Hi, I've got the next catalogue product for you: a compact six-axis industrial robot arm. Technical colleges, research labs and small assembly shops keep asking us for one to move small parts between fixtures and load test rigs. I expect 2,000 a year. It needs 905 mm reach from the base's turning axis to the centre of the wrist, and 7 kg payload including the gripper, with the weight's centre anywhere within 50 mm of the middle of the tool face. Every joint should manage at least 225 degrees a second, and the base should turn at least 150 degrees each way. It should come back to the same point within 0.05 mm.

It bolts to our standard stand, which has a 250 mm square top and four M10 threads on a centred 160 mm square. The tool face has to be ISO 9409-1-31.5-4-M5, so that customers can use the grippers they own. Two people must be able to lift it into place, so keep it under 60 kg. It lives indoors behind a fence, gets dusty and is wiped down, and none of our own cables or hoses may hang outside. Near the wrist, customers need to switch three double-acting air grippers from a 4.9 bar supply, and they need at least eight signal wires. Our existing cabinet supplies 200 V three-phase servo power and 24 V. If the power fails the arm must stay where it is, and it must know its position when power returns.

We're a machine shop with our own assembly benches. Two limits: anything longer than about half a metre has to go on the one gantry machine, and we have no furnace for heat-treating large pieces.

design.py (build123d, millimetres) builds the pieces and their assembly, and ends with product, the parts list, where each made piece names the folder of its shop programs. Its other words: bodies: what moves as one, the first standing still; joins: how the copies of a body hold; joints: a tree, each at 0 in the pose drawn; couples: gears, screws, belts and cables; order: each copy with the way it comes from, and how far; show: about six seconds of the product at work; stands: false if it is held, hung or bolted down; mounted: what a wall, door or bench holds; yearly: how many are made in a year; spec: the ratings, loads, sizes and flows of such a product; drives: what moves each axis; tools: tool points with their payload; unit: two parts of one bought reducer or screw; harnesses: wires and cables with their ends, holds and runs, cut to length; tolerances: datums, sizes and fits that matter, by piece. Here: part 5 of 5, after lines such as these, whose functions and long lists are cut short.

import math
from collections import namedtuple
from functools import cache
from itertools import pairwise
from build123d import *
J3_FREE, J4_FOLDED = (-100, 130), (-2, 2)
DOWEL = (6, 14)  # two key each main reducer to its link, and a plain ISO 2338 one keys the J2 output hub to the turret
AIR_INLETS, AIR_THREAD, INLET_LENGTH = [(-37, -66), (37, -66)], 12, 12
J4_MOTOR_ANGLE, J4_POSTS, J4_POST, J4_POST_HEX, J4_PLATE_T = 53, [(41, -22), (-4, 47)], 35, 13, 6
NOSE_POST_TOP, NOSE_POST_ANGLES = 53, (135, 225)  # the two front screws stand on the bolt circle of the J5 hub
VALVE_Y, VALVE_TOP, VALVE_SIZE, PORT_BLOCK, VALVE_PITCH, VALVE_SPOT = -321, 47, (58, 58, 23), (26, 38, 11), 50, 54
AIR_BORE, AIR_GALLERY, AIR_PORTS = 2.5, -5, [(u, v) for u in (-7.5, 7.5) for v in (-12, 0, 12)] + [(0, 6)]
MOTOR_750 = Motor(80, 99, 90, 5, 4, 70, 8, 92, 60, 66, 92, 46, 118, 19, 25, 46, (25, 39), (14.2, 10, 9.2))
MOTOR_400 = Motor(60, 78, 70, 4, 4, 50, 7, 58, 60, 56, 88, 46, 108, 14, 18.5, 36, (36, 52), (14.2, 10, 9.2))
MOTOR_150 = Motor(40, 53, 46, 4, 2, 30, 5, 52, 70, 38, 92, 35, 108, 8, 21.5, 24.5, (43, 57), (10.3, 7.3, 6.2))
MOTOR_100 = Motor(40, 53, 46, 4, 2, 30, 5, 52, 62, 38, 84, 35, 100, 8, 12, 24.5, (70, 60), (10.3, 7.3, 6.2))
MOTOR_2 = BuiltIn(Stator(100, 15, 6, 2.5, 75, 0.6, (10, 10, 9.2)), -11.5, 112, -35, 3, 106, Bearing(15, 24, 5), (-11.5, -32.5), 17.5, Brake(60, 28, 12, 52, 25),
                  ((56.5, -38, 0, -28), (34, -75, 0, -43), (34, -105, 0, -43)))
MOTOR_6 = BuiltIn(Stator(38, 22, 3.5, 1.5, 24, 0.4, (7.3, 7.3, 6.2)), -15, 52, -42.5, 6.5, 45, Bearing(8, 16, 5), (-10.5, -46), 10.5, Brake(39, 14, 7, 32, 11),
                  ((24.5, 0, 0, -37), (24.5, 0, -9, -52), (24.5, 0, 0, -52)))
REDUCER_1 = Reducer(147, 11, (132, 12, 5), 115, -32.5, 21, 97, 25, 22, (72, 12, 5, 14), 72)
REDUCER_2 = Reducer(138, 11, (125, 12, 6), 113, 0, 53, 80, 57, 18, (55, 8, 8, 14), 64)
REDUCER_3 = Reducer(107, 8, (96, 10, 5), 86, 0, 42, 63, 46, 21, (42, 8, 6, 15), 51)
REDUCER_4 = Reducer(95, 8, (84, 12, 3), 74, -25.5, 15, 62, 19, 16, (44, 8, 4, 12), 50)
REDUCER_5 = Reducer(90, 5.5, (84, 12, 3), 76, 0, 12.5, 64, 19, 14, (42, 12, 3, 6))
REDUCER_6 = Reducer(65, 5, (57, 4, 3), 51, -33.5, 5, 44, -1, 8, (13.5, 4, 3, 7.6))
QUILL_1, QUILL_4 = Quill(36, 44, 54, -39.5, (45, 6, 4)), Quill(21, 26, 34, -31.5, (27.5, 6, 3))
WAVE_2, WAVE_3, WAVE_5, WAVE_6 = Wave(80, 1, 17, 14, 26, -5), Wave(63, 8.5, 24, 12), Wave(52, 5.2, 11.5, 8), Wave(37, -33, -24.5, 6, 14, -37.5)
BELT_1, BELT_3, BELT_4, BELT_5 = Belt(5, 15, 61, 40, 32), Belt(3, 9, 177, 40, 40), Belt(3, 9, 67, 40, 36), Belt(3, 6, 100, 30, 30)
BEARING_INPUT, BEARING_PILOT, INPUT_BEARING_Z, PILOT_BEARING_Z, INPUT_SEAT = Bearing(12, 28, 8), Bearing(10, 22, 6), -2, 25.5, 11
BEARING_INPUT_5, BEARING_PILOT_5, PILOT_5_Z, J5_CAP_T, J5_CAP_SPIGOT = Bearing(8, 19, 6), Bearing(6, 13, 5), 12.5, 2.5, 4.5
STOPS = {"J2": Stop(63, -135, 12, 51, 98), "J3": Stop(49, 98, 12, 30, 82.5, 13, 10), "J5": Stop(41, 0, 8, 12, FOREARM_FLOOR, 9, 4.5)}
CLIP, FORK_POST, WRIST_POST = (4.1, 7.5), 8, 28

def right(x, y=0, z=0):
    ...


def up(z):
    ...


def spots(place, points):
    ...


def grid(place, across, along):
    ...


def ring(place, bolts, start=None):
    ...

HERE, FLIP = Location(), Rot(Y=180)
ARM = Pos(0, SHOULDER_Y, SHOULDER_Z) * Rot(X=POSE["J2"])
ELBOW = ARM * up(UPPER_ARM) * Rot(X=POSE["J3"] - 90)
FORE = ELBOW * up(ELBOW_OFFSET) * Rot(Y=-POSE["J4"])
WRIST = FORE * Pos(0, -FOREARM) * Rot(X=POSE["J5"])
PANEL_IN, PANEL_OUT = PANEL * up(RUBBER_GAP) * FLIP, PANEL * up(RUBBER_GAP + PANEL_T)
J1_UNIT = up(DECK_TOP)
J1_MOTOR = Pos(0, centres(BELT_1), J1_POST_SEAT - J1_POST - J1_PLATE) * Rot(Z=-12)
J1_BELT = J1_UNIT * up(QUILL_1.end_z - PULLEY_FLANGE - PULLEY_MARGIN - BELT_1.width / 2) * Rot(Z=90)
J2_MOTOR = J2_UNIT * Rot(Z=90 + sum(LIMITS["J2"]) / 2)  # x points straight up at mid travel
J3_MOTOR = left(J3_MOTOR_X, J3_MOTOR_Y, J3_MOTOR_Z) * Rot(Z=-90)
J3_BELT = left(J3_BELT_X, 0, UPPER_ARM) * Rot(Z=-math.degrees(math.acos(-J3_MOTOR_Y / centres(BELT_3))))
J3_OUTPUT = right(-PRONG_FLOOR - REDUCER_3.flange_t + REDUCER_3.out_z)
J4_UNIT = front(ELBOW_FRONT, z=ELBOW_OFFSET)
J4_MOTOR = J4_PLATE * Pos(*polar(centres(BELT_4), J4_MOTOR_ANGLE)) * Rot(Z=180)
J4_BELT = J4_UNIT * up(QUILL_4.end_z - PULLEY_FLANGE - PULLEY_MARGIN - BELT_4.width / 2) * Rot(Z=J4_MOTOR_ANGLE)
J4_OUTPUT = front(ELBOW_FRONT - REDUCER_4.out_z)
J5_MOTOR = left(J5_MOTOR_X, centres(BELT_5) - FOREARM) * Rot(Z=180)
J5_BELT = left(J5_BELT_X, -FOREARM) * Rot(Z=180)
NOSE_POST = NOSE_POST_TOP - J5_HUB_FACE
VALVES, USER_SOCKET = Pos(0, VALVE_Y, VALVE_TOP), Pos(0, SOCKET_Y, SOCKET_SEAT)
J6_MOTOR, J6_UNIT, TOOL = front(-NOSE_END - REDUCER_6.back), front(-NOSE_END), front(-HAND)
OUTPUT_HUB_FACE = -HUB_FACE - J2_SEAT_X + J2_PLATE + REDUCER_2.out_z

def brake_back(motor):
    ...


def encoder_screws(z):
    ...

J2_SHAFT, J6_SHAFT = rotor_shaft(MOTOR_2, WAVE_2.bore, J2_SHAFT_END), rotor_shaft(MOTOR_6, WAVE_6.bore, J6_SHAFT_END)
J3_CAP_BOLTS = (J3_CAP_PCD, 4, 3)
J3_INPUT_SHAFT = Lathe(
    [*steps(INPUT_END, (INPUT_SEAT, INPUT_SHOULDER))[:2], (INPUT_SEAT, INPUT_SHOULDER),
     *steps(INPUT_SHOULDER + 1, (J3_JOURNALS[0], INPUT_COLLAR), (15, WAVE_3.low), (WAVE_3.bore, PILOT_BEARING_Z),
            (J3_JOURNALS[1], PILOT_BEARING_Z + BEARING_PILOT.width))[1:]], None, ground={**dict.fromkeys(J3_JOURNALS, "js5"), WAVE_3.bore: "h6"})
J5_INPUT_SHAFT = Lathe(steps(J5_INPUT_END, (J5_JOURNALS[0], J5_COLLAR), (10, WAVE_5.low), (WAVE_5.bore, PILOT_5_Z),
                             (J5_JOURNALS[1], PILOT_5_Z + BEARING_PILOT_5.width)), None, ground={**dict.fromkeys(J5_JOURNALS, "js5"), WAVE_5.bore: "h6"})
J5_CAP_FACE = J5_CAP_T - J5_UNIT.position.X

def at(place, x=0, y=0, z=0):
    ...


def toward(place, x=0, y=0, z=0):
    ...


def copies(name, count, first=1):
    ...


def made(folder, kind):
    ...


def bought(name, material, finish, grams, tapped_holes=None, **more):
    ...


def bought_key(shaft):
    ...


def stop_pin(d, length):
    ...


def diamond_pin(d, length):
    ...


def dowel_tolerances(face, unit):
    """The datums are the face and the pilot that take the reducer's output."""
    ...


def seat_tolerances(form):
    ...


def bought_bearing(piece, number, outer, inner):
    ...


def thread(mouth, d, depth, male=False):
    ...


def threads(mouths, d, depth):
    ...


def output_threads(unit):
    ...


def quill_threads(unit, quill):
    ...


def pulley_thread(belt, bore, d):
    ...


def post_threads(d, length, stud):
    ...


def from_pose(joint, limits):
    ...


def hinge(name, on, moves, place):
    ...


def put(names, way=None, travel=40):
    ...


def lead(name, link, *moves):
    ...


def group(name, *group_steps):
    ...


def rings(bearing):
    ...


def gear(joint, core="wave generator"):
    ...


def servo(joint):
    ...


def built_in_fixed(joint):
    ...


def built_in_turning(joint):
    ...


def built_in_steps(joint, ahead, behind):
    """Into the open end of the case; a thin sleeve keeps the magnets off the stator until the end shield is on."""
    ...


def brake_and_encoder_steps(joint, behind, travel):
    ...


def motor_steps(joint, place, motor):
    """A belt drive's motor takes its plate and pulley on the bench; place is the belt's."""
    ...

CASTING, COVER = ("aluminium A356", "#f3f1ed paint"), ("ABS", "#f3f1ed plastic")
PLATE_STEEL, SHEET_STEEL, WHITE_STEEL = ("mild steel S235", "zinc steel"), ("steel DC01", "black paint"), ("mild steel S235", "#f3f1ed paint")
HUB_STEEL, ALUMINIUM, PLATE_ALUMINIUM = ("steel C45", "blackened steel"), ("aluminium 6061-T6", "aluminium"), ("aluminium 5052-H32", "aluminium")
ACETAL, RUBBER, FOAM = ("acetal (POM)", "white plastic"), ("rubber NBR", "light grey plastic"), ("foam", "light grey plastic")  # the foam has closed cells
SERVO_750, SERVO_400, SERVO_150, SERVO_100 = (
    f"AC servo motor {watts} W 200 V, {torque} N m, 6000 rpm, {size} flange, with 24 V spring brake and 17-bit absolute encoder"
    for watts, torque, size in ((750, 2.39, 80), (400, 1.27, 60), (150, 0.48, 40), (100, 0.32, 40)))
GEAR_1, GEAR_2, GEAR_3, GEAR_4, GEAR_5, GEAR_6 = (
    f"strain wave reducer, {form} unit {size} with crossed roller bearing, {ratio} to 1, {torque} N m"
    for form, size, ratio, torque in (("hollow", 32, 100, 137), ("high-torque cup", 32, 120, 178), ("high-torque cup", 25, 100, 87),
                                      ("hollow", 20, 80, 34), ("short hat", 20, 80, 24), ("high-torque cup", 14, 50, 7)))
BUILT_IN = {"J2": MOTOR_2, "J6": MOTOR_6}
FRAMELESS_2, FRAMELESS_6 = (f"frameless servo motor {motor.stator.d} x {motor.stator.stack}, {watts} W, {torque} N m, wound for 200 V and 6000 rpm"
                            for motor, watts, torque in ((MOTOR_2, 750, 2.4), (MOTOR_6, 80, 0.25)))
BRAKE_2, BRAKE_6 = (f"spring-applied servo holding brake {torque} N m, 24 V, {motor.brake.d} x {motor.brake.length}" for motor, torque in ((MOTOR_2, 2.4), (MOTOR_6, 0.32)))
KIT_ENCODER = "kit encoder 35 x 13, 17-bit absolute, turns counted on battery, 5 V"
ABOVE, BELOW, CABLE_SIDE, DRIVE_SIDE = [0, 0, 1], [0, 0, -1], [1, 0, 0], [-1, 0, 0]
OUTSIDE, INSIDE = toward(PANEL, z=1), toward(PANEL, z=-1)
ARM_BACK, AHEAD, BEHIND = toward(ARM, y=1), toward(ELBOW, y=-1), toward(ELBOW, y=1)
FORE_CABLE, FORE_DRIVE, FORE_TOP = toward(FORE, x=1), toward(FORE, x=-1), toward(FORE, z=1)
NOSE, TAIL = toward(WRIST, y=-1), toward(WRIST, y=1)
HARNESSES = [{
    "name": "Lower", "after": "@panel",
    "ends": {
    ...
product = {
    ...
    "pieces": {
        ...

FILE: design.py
        "Gauge plug": bought("silicone blanking plug 6.3 x 14", "silicone rubber", "black rubber", 0.5),
        "J2 stop pin": made("j2_stop_pin", ("alloy steel 42CrMo4", "ground steel")),
        "Cover post": bought("hexagon standoff M4 x 25, male and female", "steel", "zinc steel", 6, post_threads(4, 25, 5)),
        "Shoulder gasket": made("shoulder_gasket", FOAM),
        "Left shoulder cover": made("left_shoulder_cover", COVER),
        "Right shoulder cover": made("right_shoulder_cover", COVER),
        "Shoulder cover screw": {"bought": "ISO4762 M4x10", "finish": "stainless steel"},
        "Upper arm": made("upper_arm", CASTING),
        "J2 reducer": bought(GEAR_2, "alloy steel", "grey steel", 2200),
        "J2 reducer output": bought(GEAR_2, "bearing steel", "bright steel", 700, output_threads(REDUCER_2)),
        "J2 wave generator": bought(GEAR_2, "alloy steel", "bright steel", 350),
        "J2 motor case": made("j2_motor_case", ALUMINIUM),
        "J2 lip seal": bought("shaft seal 26 x 35 x 4, FKM", "rubber FKM", "black rubber", 3),
        "J2 O-ring": bought("O-ring 100 x 1.5, NBR", "rubber NBR", "black rubber", 0.7),
        "J2 stop ring": made("j2_stop_ring", ALUMINIUM),
        "J2 flange screw": {"bought": "ISO4762 M6x55"},
        "J2 lug screw": {"bought": "ISO4762 M6x70"},
        "J2 stop pad": bought("urethane pad 12 x 16 x 6, 95 Shore A", "rubber", "black rubber", 1.4),
        "J2 stator": bought(FRAMELESS_2, "electrical steel and copper", "black paint", 480),
        "J2 rotor": bought(FRAMELESS_2, "steel", "bright steel", 300),
        "J2 rotor shaft": made("j2_rotor_shaft", HUB_STEEL),
        **bought_bearing("J2 front bearing", 6802, 4.5, 2.5),
        **bought_bearing("J2 rear bearing", 6802, 4.5, 2.5),
        "J2 end shield": made("j2_end_shield", ALUMINIUM),
        "J2 shield screw": {"bought": "ISO4762 M3x8"},
        "J2 brake": bought(BRAKE_2, "steel", "zinc steel", 450, threads(encoder_screws(brake_back(MOTOR_2)), 3, 5)),
        "J2 brake disc": bought(BRAKE_2, "steel", "grey steel", 35),
        "J2 brake screw": {"bought": "ISO4762 M3x30"},
        "J2 encoder": bought(KIT_ENCODER, "aluminium", "black paint", 18),
        "J2 encoder disc": bought(KIT_ENCODER, "aluminium", "aluminium", 3),
        "J2 encoder screw": {"bought": "ISO4762 M3x12"},
        "J2 bearing spacer": made("j2_bearing_spacer", HUB_STEEL),
        "J2 key": bought_key(WAVE_2.bore),
        "J2 end screw": {"bought": "ISO4762 M5x12"},
        "Guide screw": {"bought": "ISO4762 M3x6"},
        "Drum tie screw": {"bought": "ISO4762 M3x6"},
        "J2 bearing outer ring": bought("thin section bearing 100 x 116 x 8, radial, sealed", "bearing steel", "ground steel", 85),
        "J2 bearing inner ring": bought("thin section bearing 100 x 116 x 8, radial, sealed", "bearing steel", "ground steel", 50),
        "J3 reducer": bought(GEAR_3, "alloy steel", "grey steel", 950, threads(ring(FLIP, J3_CAP_BOLTS), 3, 7)),
        "J3 reducer output": bought(GEAR_3, "bearing steel", "bright steel", 400, output_threads(REDUCER_3)),
        "J3 wave generator": bought(GEAR_3, "alloy steel", "bright steel", 150),
        "J3 flange screw": {"bought": "ISO4762 M5x16"},
        "J3 input cap": made("j3_input_cap", ALUMINIUM),
        "J3 O-ring": bought("O-ring 60 x 1.5, NBR", "rubber NBR", "black rubber", 0.5),
        "J3 cap screw": {"bought": "ISO4762 M3x10"},
        "J3 input shaft": made("j3_input_shaft", HUB_STEEL),
        "J3 input key": bought_key(INPUT_SEAT),
        "J3 input seal": bought("shaft seal 12 x 22 x 4, NBR", "rubber NBR", "black rubber", 1.5),
        "J3 input bearing outer ring": bought("BEARING 6001", "bearing steel", "ground steel", 15),
        "J3 input bearing inner ring": bought("BEARING 6001", "bearing steel", "ground steel", 7),
        "J3 pilot bearing outer ring": bought("BEARING 6900", "bearing steel", "ground steel", 6.5),
        "J3 pilot bearing inner ring": bought("BEARING 6900", "bearing steel", "ground steel", 3),
        "J3 belt": bought("timing belt round-tooth 3 mm, 9 wide, endless, 531 long, 177 teeth", "rubber", "black rubber", 10, flexible=True),
        "J3 motor pulley": bought("timing pulley HTD 3M, 40 teeth, 9 mm belt, one flange, bore 14 with keyway", "aluminium", "aluminium", 27, pulley_thread(BELT_3, MOTOR_400.shaft, 4)),
        "J3 motor set screw": {"bought": "ISO4026 M4x6"},
        "J3 motor key": bought_key(MOTOR_400.shaft),
        "J3 driven pulley": bought("timing pulley HTD 3M, 40 teeth, 9 mm belt, outer flange, bore 11 with keyway", "aluminium", "aluminium", 30, pulley_thread(BELT_3, INPUT_SEAT, 4)),
        "J3 pulley set screw": {"bought": "ISO4026 M4x6"},
        "J3 motor": bought(SERVO_400, "aluminium and steel", "black paint", 1330),
        "J3 rotor": bought(SERVO_400, "steel", "bright steel", 370),
        "J3 motor plate": made("j3_motor_plate", PLATE_STEEL),
        "J3 motor screw": {"bought": "ISO4762 M4x12"},
        "J3 tension screw": {"bought": "ISO4762 M5x12"},
        "J3 support hub": made("j3_support_hub", HUB_STEEL),
        "J3 hub screw": {"bought": "ISO4762 M4x12"},
        "J3 stop pin": stop_pin(STOPS["J3"].pin, STOPS["J3"].length),
        "Tie plate": made("tie_plate", SHEET_STEEL),
        "Prong tie screw": {"bought": "ISO4762 M3x6"},
        "Arm cable gasket": made("arm_cable_gasket", FOAM),
        "Arm belt gasket": made("arm_belt_gasket", FOAM),
        "Arm cable cover": made("arm_cable_cover", COVER),
        "Arm belt cover": made("arm_belt_cover", COVER),
        "Arm cover screw": {"bought": "ISO4762 M4x12", "finish": "stainless steel"},
        "Elbow housing": made("elbow_housing", CASTING),
        "J3 lip seal": bought("shaft seal 86 x 96 x 5, NBR", "rubber NBR", "black rubber", 7),
        "J3 dowel": diamond_pin(*DOWEL),
        "J3 output washer": {"bought": "ISO7089 M6"},
        "J3 output screw": {"bought": "ISO4762 M6x20"},
        "J3 bearing outer ring": bought("thin section bearing 60 x 78 x 10, radial, sealed", "bearing steel", "ground steel", 65),
        "J3 bearing inner ring": bought("thin section bearing 60 x 78 x 10, radial, sealed", "bearing steel", "ground steel", 40),
        "J3 stop pad": bought("half-round urethane strip 13 x 6.5, 10 long, 95 Shore A", "rubber", "black rubber", 0.8),
        "Elbow bracket screw": {"bought": "ISO4762 M3x8"},
        "J4 reducer": bought(GEAR_4, "alloy steel", "grey steel", 980),
        "J4 reducer output": bought(GEAR_4, "bearing steel", "bright steel", 290, output_threads(REDUCER_4)),
        "J4 hollow shaft": bought(GEAR_4, "alloy steel", "bright steel", 120, quill_threads(REDUCER_4, QUILL_4)),
        "J4 flange screw": {"bought": "ISO4762 M3x16"},
        "J4 belt": bought("timing belt round-tooth 3 mm, 9 wide, endless, 201 long, 67 teeth", "rubber", "black rubber", 4, flexible=True),
        "J4 motor pulley": bought("timing pulley HTD 3M, 36 teeth, 9 mm belt, one flange, bore 8 with keyway", "aluminium", "aluminium", 24, pulley_thread(BELT_4, MOTOR_150.shaft, 3)),
        "J4 motor set screw": {"bought": "ISO4026 M3x5"},
        "J4 motor key": bought_key(MOTOR_150.shaft),
        "J4 driven pulley": bought("timing pulley HTD 3M, 40 teeth, 9 mm belt, outer flange, bore 21, six holes", "aluminium", "aluminium", 21),
        "J4 pulley screw": {"bought": "ISO4762 M3x12"},
        "J4 motor": bought(SERVO_150, "aluminium and steel", "black paint", 620),
        "J4 rotor": bought(SERVO_150, "steel", "bright steel", 160),
        "J4 motor plate": made("j4_motor_plate", PLATE_ALUMINIUM),
        "J4 motor screw": {"bought": "ISO4762 M4x10"},
        "J4 motor post": bought("hexagon standoff M4 x 35, 13 across, male and female", "aluminium", "aluminium", 14, post_threads(4, J4_POST, 8)),
        "J4 tension screw": {"bought": "ISO4762 M4x16"},
        "Elbow gasket": made("elbow_gasket", FOAM),
        "Elbow cover": made("elbow_cover", COVER),
        "Elbow cover screw": {"bought": "ISO4762 M3x8", "finish": "stainless steel"},
        "Forearm": made("forearm", CASTING),
        "J4 lip seal": bought("shaft seal 95 x 105 x 5, NBR", "rubber NBR", "black rubber", 8),
        "J4 cable sleeve": made("j4_cable_sleeve", ACETAL),
        "J4 dowel": diamond_pin(*DOWEL),
        "J4 output washer": {"bought": "ISO7089 M4"},
        "J4 output screw": {"bought": "ISO4762 M4x16"},
        "Root plug": bought("hole plug 56", "LDPE", "white plastic", 7),
        "Forearm bracket screw": {"bought": "ISO4762 M3x8"},
        "Valve manifold": bought("manifold with three 5/2 double-solenoid valves, 24 V 0.35 W, and a direct port, M5", "aluminium", "dark grey paint", 210, threads(grid(HERE, 0, VALVE_PITCH), 3, 7) + threads(spots(up(PORT_BLOCK[2]), AIR_PORTS), 5, 7)),
        "Port plug": {"bought": "ISO4026 M5x5", "finish": "blackened steel"},
        "Valve screw": {"bought": "ISO4762 M3x12", "finish": "stainless steel"},
        "User socket": bought("circular panel receptacle, 10 contacts, 30 V 1 A", "aluminium", "black paint", 14, [{**thread(up(11), 12, 8.5, male=True), "d": 18}]),
        "Socket cap": bought("screw cap M18 x 1 for a circular receptacle", "PA6", "black plastic", 3, [{**thread(FLIP, 12, 8.5), "d": 18}]),
        "Socket screw": {"bought": "ISO7380 M3x8", "finish": "blackened steel"},
        "J5 reducer": bought(GEAR_5, "alloy steel", "grey steel", 240),
        "J5 reducer output": bought(GEAR_5, "bearing steel", "bright steel", 220, output_threads(REDUCER_5)),
        "J5 wave generator": bought(GEAR_5, "alloy steel", "bright steel", 80),
        "J5 input key": bought_key(WAVE_5.bore),
        "J5 input shaft": made("j5_input_shaft", HUB_STEEL),
        "J5 input cap": made("j5_input_cap", HUB_STEEL),
        "J5 O-ring": bought("O-ring 49 x 1.5, NBR", "rubber NBR", "black rubber", 0.4),
        **bought_bearing("J5 input bearing", 698, 4.7, 2.5),
        **bought_bearing("J5 pilot bearing", 686, 1.7, 1),
        "J5 flange screw": {"bought": "ISO7380 M3x14"},
        "Cap post": bought("hexagon standoff M3 x 5, male and female", "steel", "zinc steel", 1, post_threads(3, NOSE_POST_TOP - J5_CAP_FACE, J5_CAP_T)),
        "J5 belt": bought("timing belt round-tooth 3 mm, 6 wide, endless, 300 long, 100 teeth", "rubber", "black rubber", 4, flexible=True),
        "J5 motor pulley": bought("timing pulley HTD 3M, 30 teeth, 6 mm belt, one flange, bore 8 with keyway", "aluminium", "aluminium", 11, pulley_thread(BELT_5, MOTOR_100.shaft, 3)),
        "J5 motor set screw": {"bought": "ISO4026 M3x5"},
        "J5 motor key": bought_key(MOTOR_100.shaft),
        "J5 driven pulley": bought("timing pulley HTD 3M, 30 teeth, 6 mm belt, outer flange, bore 8 with keyway", "aluminium", "aluminium", 11, pulley_thread(BELT_5, WAVE_5.bore, 3)),
        "J5 pulley set screw": {"bought": "ISO4026 M3x5"},
        "J5 motor": bought(SERVO_100, "aluminium and steel", "black paint", 480),
        "J5 rotor": bought(SERVO_100, "steel", "bright steel", 130),
        "J5 motor plate": made("j5_motor_plate", PLATE_STEEL),
        "J5 motor screw": {"bought": "ISO4762 M4x8"},
        "J5 tension screw": {"bought": "ISO4762 M4x10"},
        "J5 support hub": made("j5_support_hub", HUB_STEEL),
        "J5 hub screw": {"bought": "ISO7380 M3x12"},
        "Nose post": bought("hexagon standoff M3 x 7, male and female", "steel", "zinc steel", 2, post_threads(3, NOSE_POST, 12)),
        "J5 stop pin": stop_pin(STOPS["J5"].pin, STOPS["J5"].length),
        "Fork clip post": bought("hexagon standoff M3 x 8, male and female", "steel", "zinc steel", 2, post_threads(3, FORK_POST, 6)),
        "Cable clip": bought("heat-stabilised nylon P-clip 4", "PA6", "black plastic", 1),
        "Clip screw": {"bought": "ISO4762 M3x8"},
        "Forearm gasket": made("forearm_gasket", FOAM),
        "Forearm cover": made("forearm_cover", COVER),
        "Forearm cover screw": {"bought": "ISO4762 M3x12", "finish": "stainless steel"},
        "Nose screw": {"bought": "ISO4762 M3x6", "finish": "stainless steel"},
        "Wrist housing": made("wrist_housing", ("aluminium A356", "#33343c paint")),
        "J5 output screw": {"bought": "ISO7380 M3x8"},

        "J5 bearing outer ring": bought("thin section bearing 50 x 65 x 7, radial, sealed", "bearing steel", "ground steel", 31),
        "J5 bearing inner ring": bought("thin section bearing 50 x 65 x 7, radial, sealed", "bearing steel", "ground steel", 21),
        "Stop buffer": bought("urethane plug 9.3 x 4, 90 Shore A", "rubber", "black rubber", 0.3),
        "J6 housing": made("j6_housing", ("aluminium 6061-T6", "#2c2d34 paint")),
        "J6 O-ring": bought("O-ring 53 x 1.5, NBR", "rubber NBR", "black rubber", 0.5),
        "J6 lip seal": bought("shaft seal 14 x 20 x 3, NBR", "rubber NBR", "black rubber", 1),
        "Ear screw": {"bought": "ISO4762 M4x12", "finish": "stainless steel"},
        "J6 stator": bought(FRAMELESS_6, "electrical steel and copper", "black paint", 115),
        "J6 rotor": bought(FRAMELESS_6, "steel", "bright steel", 50),
        "J6 rotor shaft": made("j6_rotor_shaft", HUB_STEEL),
        **bought_bearing("J6 front bearing", 688, 2.7, 1.3),
        **bought_bearing("J6 rear bearing", 688, 2.7, 1.3),
        "J6 end shield": made("j6_end_shield", ALUMINIUM),
        "J6 shield screw": {"bought": "ISO4762 M3x12"},
        "J6 brake": bought(BRAKE_6, "steel", "zinc steel", 90, threads(encoder_screws(brake_back(MOTOR_6)), 3, 5)),
        "J6 brake disc": bought(BRAKE_6, "steel", "grey steel", 8),
        "J6 brake screw": {"bought": "ISO4762 M3x16"},
        "J6 encoder": bought(KIT_ENCODER, "aluminium", "black paint", 18),
        "J6 encoder disc": bought(KIT_ENCODER, "aluminium", "aluminium", 3),
        "J6 encoder screw": {"bought": "ISO4762 M3x12"},
        "Wrist clip post": bought("hexagon standoff M3 x 28, male and female", "steel", "zinc steel", 5, post_threads(3, WRIST_POST, 4.5)),
        "Wrist earth washer": bought("serrated lock washer DIN 6798 A 3.2", "spring steel", "zinc steel", 0.1),
        "Wrist earth screw": {"bought": "ISO4762 M3x8"},
        "J6 reducer": bought(GEAR_6, "alloy steel", "bright steel", 270),
        "J6 reducer O-ring": bought("O-ring 42 x 1.5, NBR", "rubber NBR", "black rubber", 0.3),
        "J6 reducer output": bought(GEAR_6, "bearing steel", "bright steel", 85, output_threads(REDUCER_6)),
        "J6 wave generator": bought(GEAR_6, "alloy steel", "bright steel", 55),
        "J6 ring screw": {"bought": "ISO4762 M3x8", "finish": "stainless steel"},
        "Tool flange": made("tool_flange", ("steel C45", "nickel")),
        "Drive pin": {"bought": "ISO2338 4x6"},
        "Tool flange screw": {"bought": "ISO4762 M3x8"},
    },
    "bodies": {
        "base": ["Base-1", "J1 reducer-1", *copies("J1 flange screw", 12), "J1 belt-1", "J1 motor-1", "J1 motor plate-1", *copies("J1 motor screw", 4),
            *copies("J1 motor post", 4), *copies("J1 tension washer", 4), *copies("J1 tension screw", 4), "J1 stop buffer-1", "J1 stop pin-1",
            "Bottom plate-1", *copies("Bottom plate screw", 8), "Long cable bracket-1", *copies("Base bracket screw", 2), "Earth washer-1", "Earth screw-1",
            "Panel gasket-1", "Connector panel-1", "Power receptacle-1", "Signal receptacle-1", *copies("Receptacle screw", 8),
            *copies("Air inlet", 2), *copies("Inlet nut", 2), "Earth washer-3", "Panel earth screw-1", "Battery pack-1",
            *copies("Battery screw", 2), *copies("Board post", 4), "Encoder board-1", *copies("Board screw", 4)],
        "turret": ["J1 reducer output-1", "Turret-1", "J1 lip seal-1", "J1 cable sleeve-1", *copies("J1 dowel", 2), *copies("J1 output washer", 12),
            *copies("J1 output screw", 12), "Key hole plug-1", "Short cable bracket-1", *copies("Turret bracket screw", 2), "Earth washer-2", "Earth screw-2",
            "Ledge gasket-1", "Ledge plate-1", *copies("Ledge screw", 4), "J2 output hub-1", *copies("J2 dowel", 2), "Hub dowel-1",
            *copies("J2 output screw", 8), *copies("J2 output hub screw", 11), "J2 support hub-1", *copies("J2 support hub screw", 5),
            "Gauge plug-1", "J2 stop pin-1", *copies("Cover post", 8), *copies("Shoulder gasket", 2), "Left shoulder cover-1",
            "Right shoulder cover-1", *copies("Shoulder cover screw", 8), "J2 reducer output-1", "J2 bearing inner ring-1"],
        "J1 input": ["J1 hollow shaft-1", "J1 driven pulley-1", *copies("J1 pulley screw", 6)],
        "J1 rotor": ["J1 motor pulley-1", "J1 motor set screw-1", "J1 motor key-1", "J1 rotor-1"],
        "upper arm": ["Upper arm-1", "J2 reducer-1", "J2 motor case-1", "J2 lip seal-1", "J2 O-ring-1", *copies("J2 flange screw", 9),
            "J2 stop ring-1", *copies("J2 lug screw", 3), *copies("J2 stop pad", 2), *built_in_fixed("J2"), "Long cable bracket-3", *copies("Guide screw", 2),
            "Tie plate-1", "Long cable bracket-4", *copies("Drum tie screw", 2), "J2 bearing outer ring-1", "Ledge gasket-2", "Ledge plate-2", *copies("Ledge screw", 4, 5),
            "J3 reducer-1", *copies("J3 flange screw", 10), "J3 input cap-1", "J3 O-ring-1", *copies("J3 cap screw", 4), "J3 input seal-1",
            "J3 input bearing outer ring-1", "J3 belt-1", "J3 motor-1", "J3 motor plate-1", *copies("J3 motor screw", 4),
            *copies("J3 tension screw", 3), "J3 support hub-1", *copies("J3 hub screw", 6), "J3 stop pin-1", "Gauge plug-2",
            *copies("Prong tie screw", 2), "Arm cable gasket-1", "Arm belt gasket-1", "Arm cable cover-1", "Arm belt cover-1",
            *copies("Arm cover screw", 12), "J3 bearing inner ring-1"],
        "J2 rotor": [*built_in_turning("J2"), "J2 bearing spacer-1", "J2 key-1", "J2 end screw-1"],
        "elbow": ["J3 reducer output-1", "J3 pilot bearing outer ring-1", "Elbow housing-1", "J3 lip seal-1", *copies("J3 dowel", 2),
            *copies("J3 output washer", 8), *copies("J3 output screw", 8), "J3 bearing outer ring-1",
            *copies("J3 stop pad", 2), "Long cable bracket-2", *copies("Elbow bracket screw", 2), "J4 reducer-1", *copies("J4 flange screw", 12),
            "J4 belt-1", "J4 motor-1", "J4 motor plate-1", *copies("J4 motor screw", 2), *copies("J4 motor post", 2), *copies("J4 tension screw", 2),
            "Elbow gasket-1", "Elbow cover-1", *copies("Elbow cover screw", 4)],
        "J3 input": ["J3 wave generator-1", "J3 input shaft-1", "J3 input key-1", "J3 input bearing inner ring-1", "J3 pilot bearing inner ring-1",
            "J3 driven pulley-1", "J3 pulley set screw-1"],
        "J3 rotor": ["J3 motor pulley-1", "J3 motor set screw-1", "J3 motor key-1", "J3 rotor-1"],
        "forearm": ["J4 reducer output-1", "Forearm-1", "J4 lip seal-1", "J4 cable sleeve-1", *copies("J4 dowel", 2), *copies("J4 output washer", 8),
            *copies("J4 output screw", 8), "Root plug-1", "Long cable bracket-5",
            *copies("Forearm bracket screw", 2), "Valve manifold-1", *copies("Port plug", 7), *copies("Valve screw", 2), "User socket-1", "Socket cap-1",
            *copies("Socket screw", 4), "J5 reducer-1", *copies("J5 flange screw", 12), "J5 input cap-1", "J5 O-ring-1", "J5 input bearing outer ring-1",
            *copies("Cap post", 2), "J5 belt-1", "J5 motor-1", "J5 motor plate-1",
            *copies("J5 motor screw", 2), *copies("J5 tension screw", 2), "J5 support hub-1", *copies("J5 hub screw", 2), *copies("Nose post", 2),
            "J5 stop pin-1", "Fork clip post-1", *copies("Cable clip", 2), *copies("Clip screw", 2), *copies("Forearm gasket", 2), *copies("Forearm cover", 2),
            *copies("Forearm cover screw", 8), *copies("Nose screw", 4), "J5 bearing inner ring-1"],
        "J4 input": ["J4 hollow shaft-1", "J4 driven pulley-1", *copies("J4 pulley screw", 6)],
        "J4 rotor": ["J4 motor pulley-1", "J4 motor set screw-1", "J4 motor key-1", "J4 rotor-1"],
        "wrist": ["J5 reducer output-1", "J5 pilot bearing outer ring-1", "Wrist housing-1", *copies("J5 output screw", 12), "J5 bearing outer ring-1", *copies("Stop buffer", 2),
            "J6 housing-1", "J6 O-ring-1", "J6 lip seal-1", *copies("Ear screw", 2), *built_in_fixed("J6"), "J6 reducer-1", "J6 reducer O-ring-1",
            *copies("J6 ring screw", 4), "Wrist clip post-1", "Cable clip-3", "Clip screw-3", "Wrist earth washer-1", "Wrist earth screw-1"],
        "J5 input": ["J5 input shaft-1", "J5 wave generator-1", "J5 input bearing inner ring-1", "J5 pilot bearing inner ring-1",
            "J5 input key-1", "J5 driven pulley-1", "J5 pulley set screw-1"],
        "J5 rotor": ["J5 motor pulley-1", "J5 motor set screw-1", "J5 motor key-1", "J5 rotor-1"],
        "J6 rotor": built_in_turning("J6"),
        "flange": ["J6 reducer output-1", "Tool flange-1", "Drive pin-1", *copies("Tool flange screw", 4)],
    },
    # Every screw, set screw and standoff but the earth screws has medium thread locker, which also seals the through holes; it is not listed
    # Liquid locker cracks ABS, so the screws through the covers have a dry nylon patch in its place.
    "joins": [[f"{a}-1", f"{b}-1", "press"] for a, b in (
        ("J1 stop pin", "Base"), ("J1 stop buffer", "J1 stop pin"), ("J1 lip seal", "Turret"), ("J2 stop pin", "Turret"), ("Hub dowel", "Turret"),
        ("J2 lip seal", "J2 motor case"), ("J3 stop pin", "Upper arm"), ("J3 lip seal", "Elbow housing"),
        ("J3 bearing outer ring", "Elbow housing"), ("J3 input seal", "J3 input cap"), ("J3 input bearing inner ring", "J3 input shaft"),
        ("J3 pilot bearing inner ring", "J3 input shaft"), ("J4 lip seal", "Forearm"), ("J5 stop pin", "Forearm"),
        ("J5 bearing outer ring", "Wrist housing"), ("J6 lip seal", "J6 housing"), ("Drive pin", "Tool flange"),
        ("J5 input bearing inner ring", "J5 input shaft"), ("J5 pilot bearing inner ring", "J5 input shaft"),
        *[(f"{joint} {where} bearing inner ring", f"{joint} rotor shaft") for joint in BUILT_IN for where in ("front", "rear")])]
    + [[copy, f"{link}-1", "press"] for pair, link in (("J1 dowel", "Turret"), ("J2 dowel", "J2 output hub"), ("J3 dowel", "Elbow housing"), ("J4 dowel", "Forearm"),
                                                       ("Stop buffer", "Wrist housing")) for copy in copies(pair, 2)]
    + [["Gauge plug-1", "Turret-1", "press"], ["Gauge plug-2", "Upper arm-1", "press"]]
    # Retaining compound, which at J2 sets with the hub in the bearing; flats carry the torque of the wave generators
    + [[f"{a}-1", f"{b}-1", "glue"] for a, b in (("J2 bearing outer ring", "Upper arm"), ("J3 input bearing outer ring", "J3 input cap"),
                                                 ("J3 wave generator", "J3 input shaft"), ("J6 wave generator", "J6 rotor shaft"),
                                                 ("J5 input bearing outer ring", "J5 input cap"), ("J5 wave generator", "J5 input shaft"))]
    + [[f"{joint} {piece}-1", case, "glue"] for joint, case in zip(BUILT_IN, ("J2 motor case-1", "J6 housing-1")) for piece in ("stator", "front bearing outer ring")]
    + [[f"{joint} {piece}-1", f"{joint} rotor shaft-1", "glue"] for joint in BUILT_IN for piece in ("rotor", "brake disc", "encoder disc")]
    + [[pad, seat, "glue"] for pair, seat in (("J2 stop pad", "J2 stop ring-1"), ("J3 stop pad", "Elbow housing-1")) for pad in copies(pair, 2)]
    + [["Root plug-1", "Forearm-1", "snap"], *[[self_adhesive, "Turret-1", "glue"] for self_adhesive in copies("Shoulder gasket", 2)]],
    "joints": [
        hinge("J1", "base", "turret", J1_UNIT),
        hinge("J2", "turret", "upper arm", ARM * right(0)),
        hinge("J3", "upper arm", "elbow", ELBOW * right(0)),
        hinge("J4", "elbow", "forearm", ELBOW * J4_UNIT),
        hinge("J5", "forearm", "wrist", WRIST * right(0)),
        hinge("J6", "wrist", "flange", WRIST * J6_UNIT),
        hinge("J1 input", "base", "J1 input", J1_BELT),
        hinge("J1 rotor", "base", "J1 rotor", J1_MOTOR),
        hinge("J2 rotor", "upper arm", "J2 rotor", ARM * J2_MOTOR),
        hinge("J3 input", "upper arm", "J3 input", ARM * J3_BELT * FLIP),
        hinge("J3 rotor", "upper arm", "J3 rotor", ARM * J3_MOTOR * FLIP),
        hinge("J4 input", "elbow", "J4 input", ELBOW * J4_BELT),
        hinge("J4 rotor", "elbow", "J4 rotor", ELBOW * J4_MOTOR),
        hinge("J5 input", "forearm", "J5 input", FORE * J5_BELT * FLIP),
        hinge("J5 rotor", "forearm", "J5 rotor", FORE * J5_MOTOR * FLIP),
        hinge("J6 rotor", "wrist", "J6 rotor", WRIST * J6_MOTOR),
    ],
    "couples": [
        *[{"follows": f"{joint} {part}", "drive": joint, "ratio": -ratio, "between": [f"{joint} {core}-1", f"{joint} reducer output-1"], "unit": True}
          for joint, part, core, ratio in (("J1", "input", "hollow shaft", 100), ("J2", "rotor", "wave generator", 120), ("J3", "input", "wave generator", 100),
                                           ("J4", "input", "hollow shaft", 80), ("J5", "input", "wave generator", 80), ("J6", "rotor", "wave generator", 50))],
        *[{"follows": f"{joint} rotor", "drive": f"{joint} input", "between": [f"{joint} motor pulley-1", f"{joint} driven pulley-1"], "belt": f"{joint} belt-1"}
          for joint in ("J1", "J3", "J4", "J5")],
    ],
    # Each rating is the lesser of the reducer's, and of motor torque x ratio at 70 % efficiency.
    "drives": [{"joint": joint, "by": servo(joint), "rated": rated, "peak": peak, "speed": speed, "brake": True}
               for joint, rated, peak, speed in (("J1", 137, 333, 285), ("J2", 178, 459, 252.5), ("J3", 87, 204, 303),
                                                 ("J4", 29, 74, 379), ("J5", 17.9, 51, 379), ("J6", 7, 23, 606))],
    "tools": [{"on": "Tool flange-1", "at": at(WRIST * TOOL), "payload_kg": 7}],
    "tolerances": {"Turret": dowel_tolerances(J1_UNIT * up(REDUCER_1.out_z), REDUCER_1), "J2 output hub": dowel_tolerances(up(OUTPUT_HUB_FACE), REDUCER_2),
                   "Elbow housing": dowel_tolerances(J3_OUTPUT, REDUCER_3), "Forearm": dowel_tolerances(J4_OUTPUT, REDUCER_4),
                   "J2 rotor shaft": seat_tolerances(J2_SHAFT), "J3 input shaft": seat_tolerances(J3_INPUT_SHAFT),
                   "J5 input shaft": seat_tolerances(J5_INPUT_SHAFT), "J6 rotor shaft": seat_tolerances(J6_SHAFT)},
    "harnesses": HARNESSES,
    "order": [
        # Base and J1
        put("Base"),
        group("J1 gear", put(gear("J1", "hollow shaft")), put("J1 driven pulley", BELOW), put(copies("J1 pulley screw", 6), BELOW)),
        put("@J1 gear", ABOVE, 90), put(copies("J1 flange screw", 12), ABOVE), put("J1 belt", BELOW, 160),
        group("J1 drive", *motor_steps("J1", J1_BELT, MOTOR_750), put(copies("J1 motor post", 4), ABOVE)),
        lead("@J1 drive", HERE, (0, 0, -18), (0, -9, 0), (0, 0, -6), (0, -21, 0), (0, 0, -170)),
        put(copies("J1 tension washer", 4), ABOVE), put(copies("J1 tension screw", 4), ABOVE),
        put("J1 stop pin", ABOVE), put("J1 stop buffer", ABOVE),
        put("Long cable bracket-1", BELOW, 190), put(copies("Base bracket screw", 2), BELOW, 190),
        # Turret
        put("J1 cable sleeve", ABOVE, 110), group("turret", put("Turret"), put("J1 lip seal", BELOW), put(copies("J1 dowel", 2), BELOW), put("Hub dowel", DRIVE_SIDE, 60)),
        put("@turret", ABOVE, 110), put(copies("J1 output washer", 12), ABOVE, 280), put(copies("J1 output screw", 12), ABOVE, 280), put("Key hole plug", ABOVE, 240),
        put("Short cable bracket-1", ABOVE, 260), put(copies("Turret bracket screw", 2), ABOVE, 260),
        # Upper arm and J2
        group("J2 stop", put("J2 stop ring"), put(copies("J2 stop pad", 2), DRIVE_SIDE)),
        group("J2 drive", put("J2 motor case"), put("J2 lip seal", DRIVE_SIDE), *built_in_steps("J2", DRIVE_SIDE, CABLE_SIDE),
              put("J2 bearing spacer", DRIVE_SIDE), put("J2 key", DRIVE_SIDE), put("J2 wave generator", DRIVE_SIDE), put("J2 end screw", DRIVE_SIDE)),
        group("J2 gear", put(gear("J2")[:2]), put("J2 O-ring-1", CABLE_SIDE)),
        group("upper arm", put("Upper arm"), put("@J2 drive", DRIVE_SIDE, 180), put("@J2 gear", DRIVE_SIDE, 110), put("@J2 stop", DRIVE_SIDE, 90),
              put(copies("J2 flange screw", 9) + copies("J2 lug screw", 3), DRIVE_SIDE, 120), put(rings("J2 bearing"), CABLE_SIDE, 60),
              put("Long cable bracket-4", ARM_BACK, 130), put(copies("Drum tie screw", 2), ARM_BACK, 130)),
        put("@upper arm", ABOVE, 170), group("J2 hub", put("J2 output hub"), put(copies("J2 dowel", 2), CABLE_SIDE)), put("@J2 hub", DRIVE_SIDE, 80),
        put(copies("J2 output screw", 8) + copies("J2 output hub screw", 11), DRIVE_SIDE, 80), put("J2 stop pin", DRIVE_SIDE, 100),
        lead("Long cable bracket-3", ARM * J2_MOTOR, (0, 0, -6), (-10, 0, 0), (0, 0, -90)), put(copies("Guide screw", 2), CABLE_SIDE, 110),
        *brake_and_encoder_steps("J2", CABLE_SIDE, 110),
        put("J2 support hub", CABLE_SIDE, 80), put(copies("J2 support hub screw", 5), CABLE_SIDE, 80),
        put("Gauge plug-1", CABLE_SIDE, 60),
        put(copies("Cover post", 4), CABLE_SIDE, 60), put(copies("Cover post", 4, 5), DRIVE_SIDE, 60),
        # Elbow and J3
        group("elbow", put("Elbow housing"), put("J3 lip seal", DRIVE_SIDE), put(copies("J3 dowel", 2), DRIVE_SIDE), put(rings("J3 bearing"), CABLE_SIDE),
              put(copies("J3 stop pad", 2), CABLE_SIDE), put(copies("J4 motor post", 2), BEHIND, 160)),
        put("@elbow", toward(ARM, z=1), 200), put(gear("J3")[:2], DRIVE_SIDE, 90), put(copies("J3 flange screw", 10), DRIVE_SIDE, 60),
        put(copies("J3 output washer", 8), CABLE_SIDE, 180), put(copies("J3 output screw", 8), CABLE_SIDE, 180),
        put("J3 stop pin", CABLE_SIDE, 70), put("J3 support hub", CABLE_SIDE, 80), put(copies("J3 hub screw", 6), CABLE_SIDE, 70), put("Gauge plug-2", CABLE_SIDE, 60),
        put("Tie plate-1", CABLE_SIDE, 60), put(copies("Prong tie screw", 2), CABLE_SIDE, 60),
        group("J3 cap", put("J3 input cap"), put("J3 O-ring-1", CABLE_SIDE), put("J3 input seal", DRIVE_SIDE)),
        group("J3 input", put("J3 input shaft"), put(rings("J3 input bearing"), DRIVE_SIDE), put("J3 wave generator", CABLE_SIDE),
              put(rings("J3 pilot bearing"), CABLE_SIDE), put("@J3 cap", DRIVE_SIDE), put("J3 input key", DRIVE_SIDE)),
        put("@J3 input", DRIVE_SIDE, 80), put(copies("J3 cap screw", 4), DRIVE_SIDE, 60),
        group("J3 drive", *motor_steps("J3", ARM * J3_BELT, MOTOR_400)),
        put("@J3 drive", DRIVE_SIDE, 170), put(copies("J3 tension screw", 3), DRIVE_SIDE, 60), put("J3 belt", DRIVE_SIDE), put("J3 driven pulley", DRIVE_SIDE),
        lead("J3 pulley set screw", ARM * J3_BELT, (24, 0, 0), (0, 0, 40)),
        # J4
        group("J4 gear", put(gear("J4", "hollow shaft")), put("J4 driven pulley", BEHIND), put(copies("J4 pulley screw", 6), BEHIND)),
        put("@J4 gear", AHEAD, 60), put(copies("J4 flange screw", 12), AHEAD), lead("J4 belt", ELBOW, (0, 20, 0), (-10, 0, -6), (0, 110, 0)),
        group("J4 drive", *motor_steps("J4", ELBOW * J4_BELT, MOTOR_150)),
        lead("@J4 drive", ELBOW, (0, 11, 0), (-12, 0, -8), (0, 120, 0)), put(copies("J4 tension screw", 2), BEHIND, 130),
        put("Long cable bracket-2", CABLE_SIDE, 160), put(copies("Elbow bracket screw", 2), CABLE_SIDE, 170),
        # Forearm and J5
        put("J4 cable sleeve", AHEAD, 80), group("forearm", put("Forearm"), put("J4 lip seal", BEHIND), put(copies("J4 dowel", 2), BEHIND)),
        put("@forearm", AHEAD, 80), put(copies("J4 output washer", 8), AHEAD, 390), put(copies("J4 output screw", 8), AHEAD, 390),
        put("Long cable bracket-5", FORE_CABLE, 110), put(copies("Forearm bracket screw", 2), FORE_CABLE, 110),
        # The upper harness is drawn in and tied while the forearm is empty; valves and socket are plugged outside it
        lead("Valve manifold", FORE, (0, 0, -25), (0, 4, 0), (100, 0, 0)), put(copies("Valve screw", 2), FORE_TOP), put(copies("Port plug", 7), FORE_TOP), put("Root plug", AHEAD, 140),
        put("User socket", FORE_TOP), put(copies("Socket screw", 4), FORE_TOP), put("Socket cap", FORE_TOP),
        group("wrist", put("Wrist housing"), put(rings("J5 bearing"), FORE_CABLE), put(copies("Stop buffer", 2), FORE_CABLE)),
        put("@wrist", AHEAD, 120), put(gear("J5")[:2], FORE_DRIVE), group("J5 cap", put("J5 input cap"), put("J5 O-ring-1", FORE_CABLE)),
        group("J5 input", put("J5 input shaft"), put("J5 wave generator", FORE_CABLE), put(rings("J5 pilot bearing"), FORE_CABLE),
              put("@J5 cap", FORE_DRIVE), put(rings("J5 input bearing"), FORE_DRIVE)),
        put("@J5 input", FORE_DRIVE), put(copies("J5 flange screw", 12) + copies("Cap post", 2), FORE_DRIVE), put(copies("J5 output screw", 12), FORE_CABLE, 100),
        put("J5 stop pin", FORE_CABLE), put("J5 support hub", FORE_CABLE), put(copies("J5 hub screw", 2) + copies("Nose post", 2), FORE_CABLE),
        group("J5 drive", *motor_steps("J5", FORE * J5_BELT, MOTOR_100)),
        put("@J5 drive", FORE_DRIVE, 110), put(copies("J5 tension screw", 2), FORE_DRIVE), put("J5 belt", FORE_DRIVE),
        put("J5 input key", FORE_DRIVE), put("J5 driven pulley", FORE_DRIVE), lead("J5 pulley set screw", FORE * J5_BELT, (18, 0, 0), (0, 0, 30)),
        # J6
        group("flange", put("Tool flange"), put("Drive pin", TAIL)),
        group("J6 gear", put(gear("J6")), put("J6 reducer O-ring-1", TAIL)),
        group("J6 drive", put("J6 housing"), put("J6 lip seal", NOSE, 50), put("J6 O-ring-1", TAIL, 70), *built_in_steps("J6", NOSE, TAIL), *brake_and_encoder_steps("J6", TAIL, 60),
              put("@J6 gear", NOSE, 50), put(copies("J6 ring screw", 4), NOSE), put("@flange", NOSE), put(copies("Tool flange screw", 4), NOSE)),
        put("@J6 drive", NOSE, 110), put(copies("Ear screw", 2), NOSE), put("Wrist earth washer", FORE_CABLE, 60), put("Wrist earth screw", FORE_CABLE, 60),
        # Panel and harness; the openings through which it is threaded are shut after it
        put(["Fork clip post-1", "Wrist clip post-1"], FORE_CABLE, 60),
        group("panel", put("Connector panel"), put(["Power receptacle-1", "Signal receptacle-1"], INSIDE), put(copies("Receptacle screw", 8), INSIDE),
              put(copies("Air inlet", 2), OUTSIDE), put(copies("Inlet nut", 2), INSIDE), put("Earth washer-3", INSIDE), put("Panel earth screw", INSIDE),
              put("Battery pack", INSIDE), put(copies("Battery screw", 2), INSIDE), put(copies("Board post", 4), INSIDE),
              put("Encoder board", INSIDE), put(copies("Board screw", 4), INSIDE)),
        put("Panel gasket", OUTSIDE), put("@panel", OUTSIDE, 50), put(copies("Panel screw", 6), OUTSIDE),
        put(copies("Cable clip", 3), FORE_CABLE), put(copies("Clip screw", 3), FORE_CABLE),
        put("Earth washer-1", BELOW, 190), put("Earth screw-1", BELOW, 190), put("Bottom plate", BELOW), put(copies("Bottom plate screw", 8), BELOW),
        # Under the drum the screws take an angle driver
        *[lead(piece, HERE, (0, 0, 70), (0, 160, 0)) for piece in ("Earth washer-2", "Earth screw-2")],
        *[lead(lid, HERE, (0, 0, 15), (0, 160, 0)) for lid in ("Ledge gasket-1", "Ledge plate-1", copies("Ledge screw", 4))],
        put("Ledge gasket-2", ARM_BACK), put("Ledge plate-2", ARM_BACK), put(copies("Ledge screw", 4, 5), ARM_BACK),
        # Covers
        put("Shoulder gasket-1", CABLE_SIDE), put("Left shoulder cover", CABLE_SIDE), put(copies("Shoulder cover screw", 4), CABLE_SIDE),
        put("Shoulder gasket-2", DRIVE_SIDE), put("Right shoulder cover", DRIVE_SIDE), put(copies("Shoulder cover screw", 4, 5), DRIVE_SIDE),
        put("Arm cable gasket", CABLE_SIDE), put("Arm cable cover", CABLE_SIDE), put(copies("Arm cover screw", 6), CABLE_SIDE),
        put("Arm belt gasket", DRIVE_SIDE), put("Arm belt cover", DRIVE_SIDE), put(copies("Arm cover screw", 6, 7), DRIVE_SIDE),
        put("Elbow gasket", BEHIND), put("Elbow cover", BEHIND), put(copies("Elbow cover screw", 4), BEHIND),
        put("Forearm gasket-1", FORE_CABLE), put("Forearm cover-1", FORE_CABLE), put(copies("Forearm cover screw", 4) + copies("Nose screw", 2), FORE_CABLE),
        put("Forearm gasket-2", FORE_DRIVE), put("Forearm cover-2", FORE_DRIVE), put(copies("Forearm cover screw", 4, 5) + copies("Nose screw", 2, 3), FORE_DRIVE),
    ],
    "show": [
        {"move": {"J1": -60, "J2": 64, "J3": -17, "J5": 18}, "seconds": 1.2},
        {"move": {"J1": -60, "J2": 78, "J3": -21, "J5": 8, "J6": 90}, "seconds": 0.6},
        {"move": {"J1": 10, "J2": 20, "J3": -40, "J4": 180, "J5": -70, "J6": -90}, "seconds": 1.3},
        {"move": {"J1": 115, "J2": 64, "J3": -17, "J4": -3, "J5": 18, "J6": 280}, "seconds": 1.4},
        {"move": {"J1": 115, "J2": 78, "J3": -21, "J5": 8}, "seconds": 0.5},
        {"move": {"J1": 0, "J2": 0, "J3": 0, "J4": 0, "J5": 0, "J6": 0}, "seconds": 1.3},
    ],
    "stands": False,
    "mounted": ["Base-1"],
    "spec": {"grams": 51000, "volts": 200, "mates": [["Tool flange-1", "PCD 31.5"], ["Base-1", "holes 160"]],
             "flows": [{"of": "air", "bar": 4.9, "in": at(PANEL_OUT, *AIR_INLETS[-1], 10), "out": at(FORE * VALVES, *AIR_PORTS[-1], 5.5)}],
             "coupled_limits": [{"joint": "J4", "range": from_pose("J4", J4_FOLDED), "while": "J3", "is_outside": from_pose("J3", J3_FREE)}]},
}
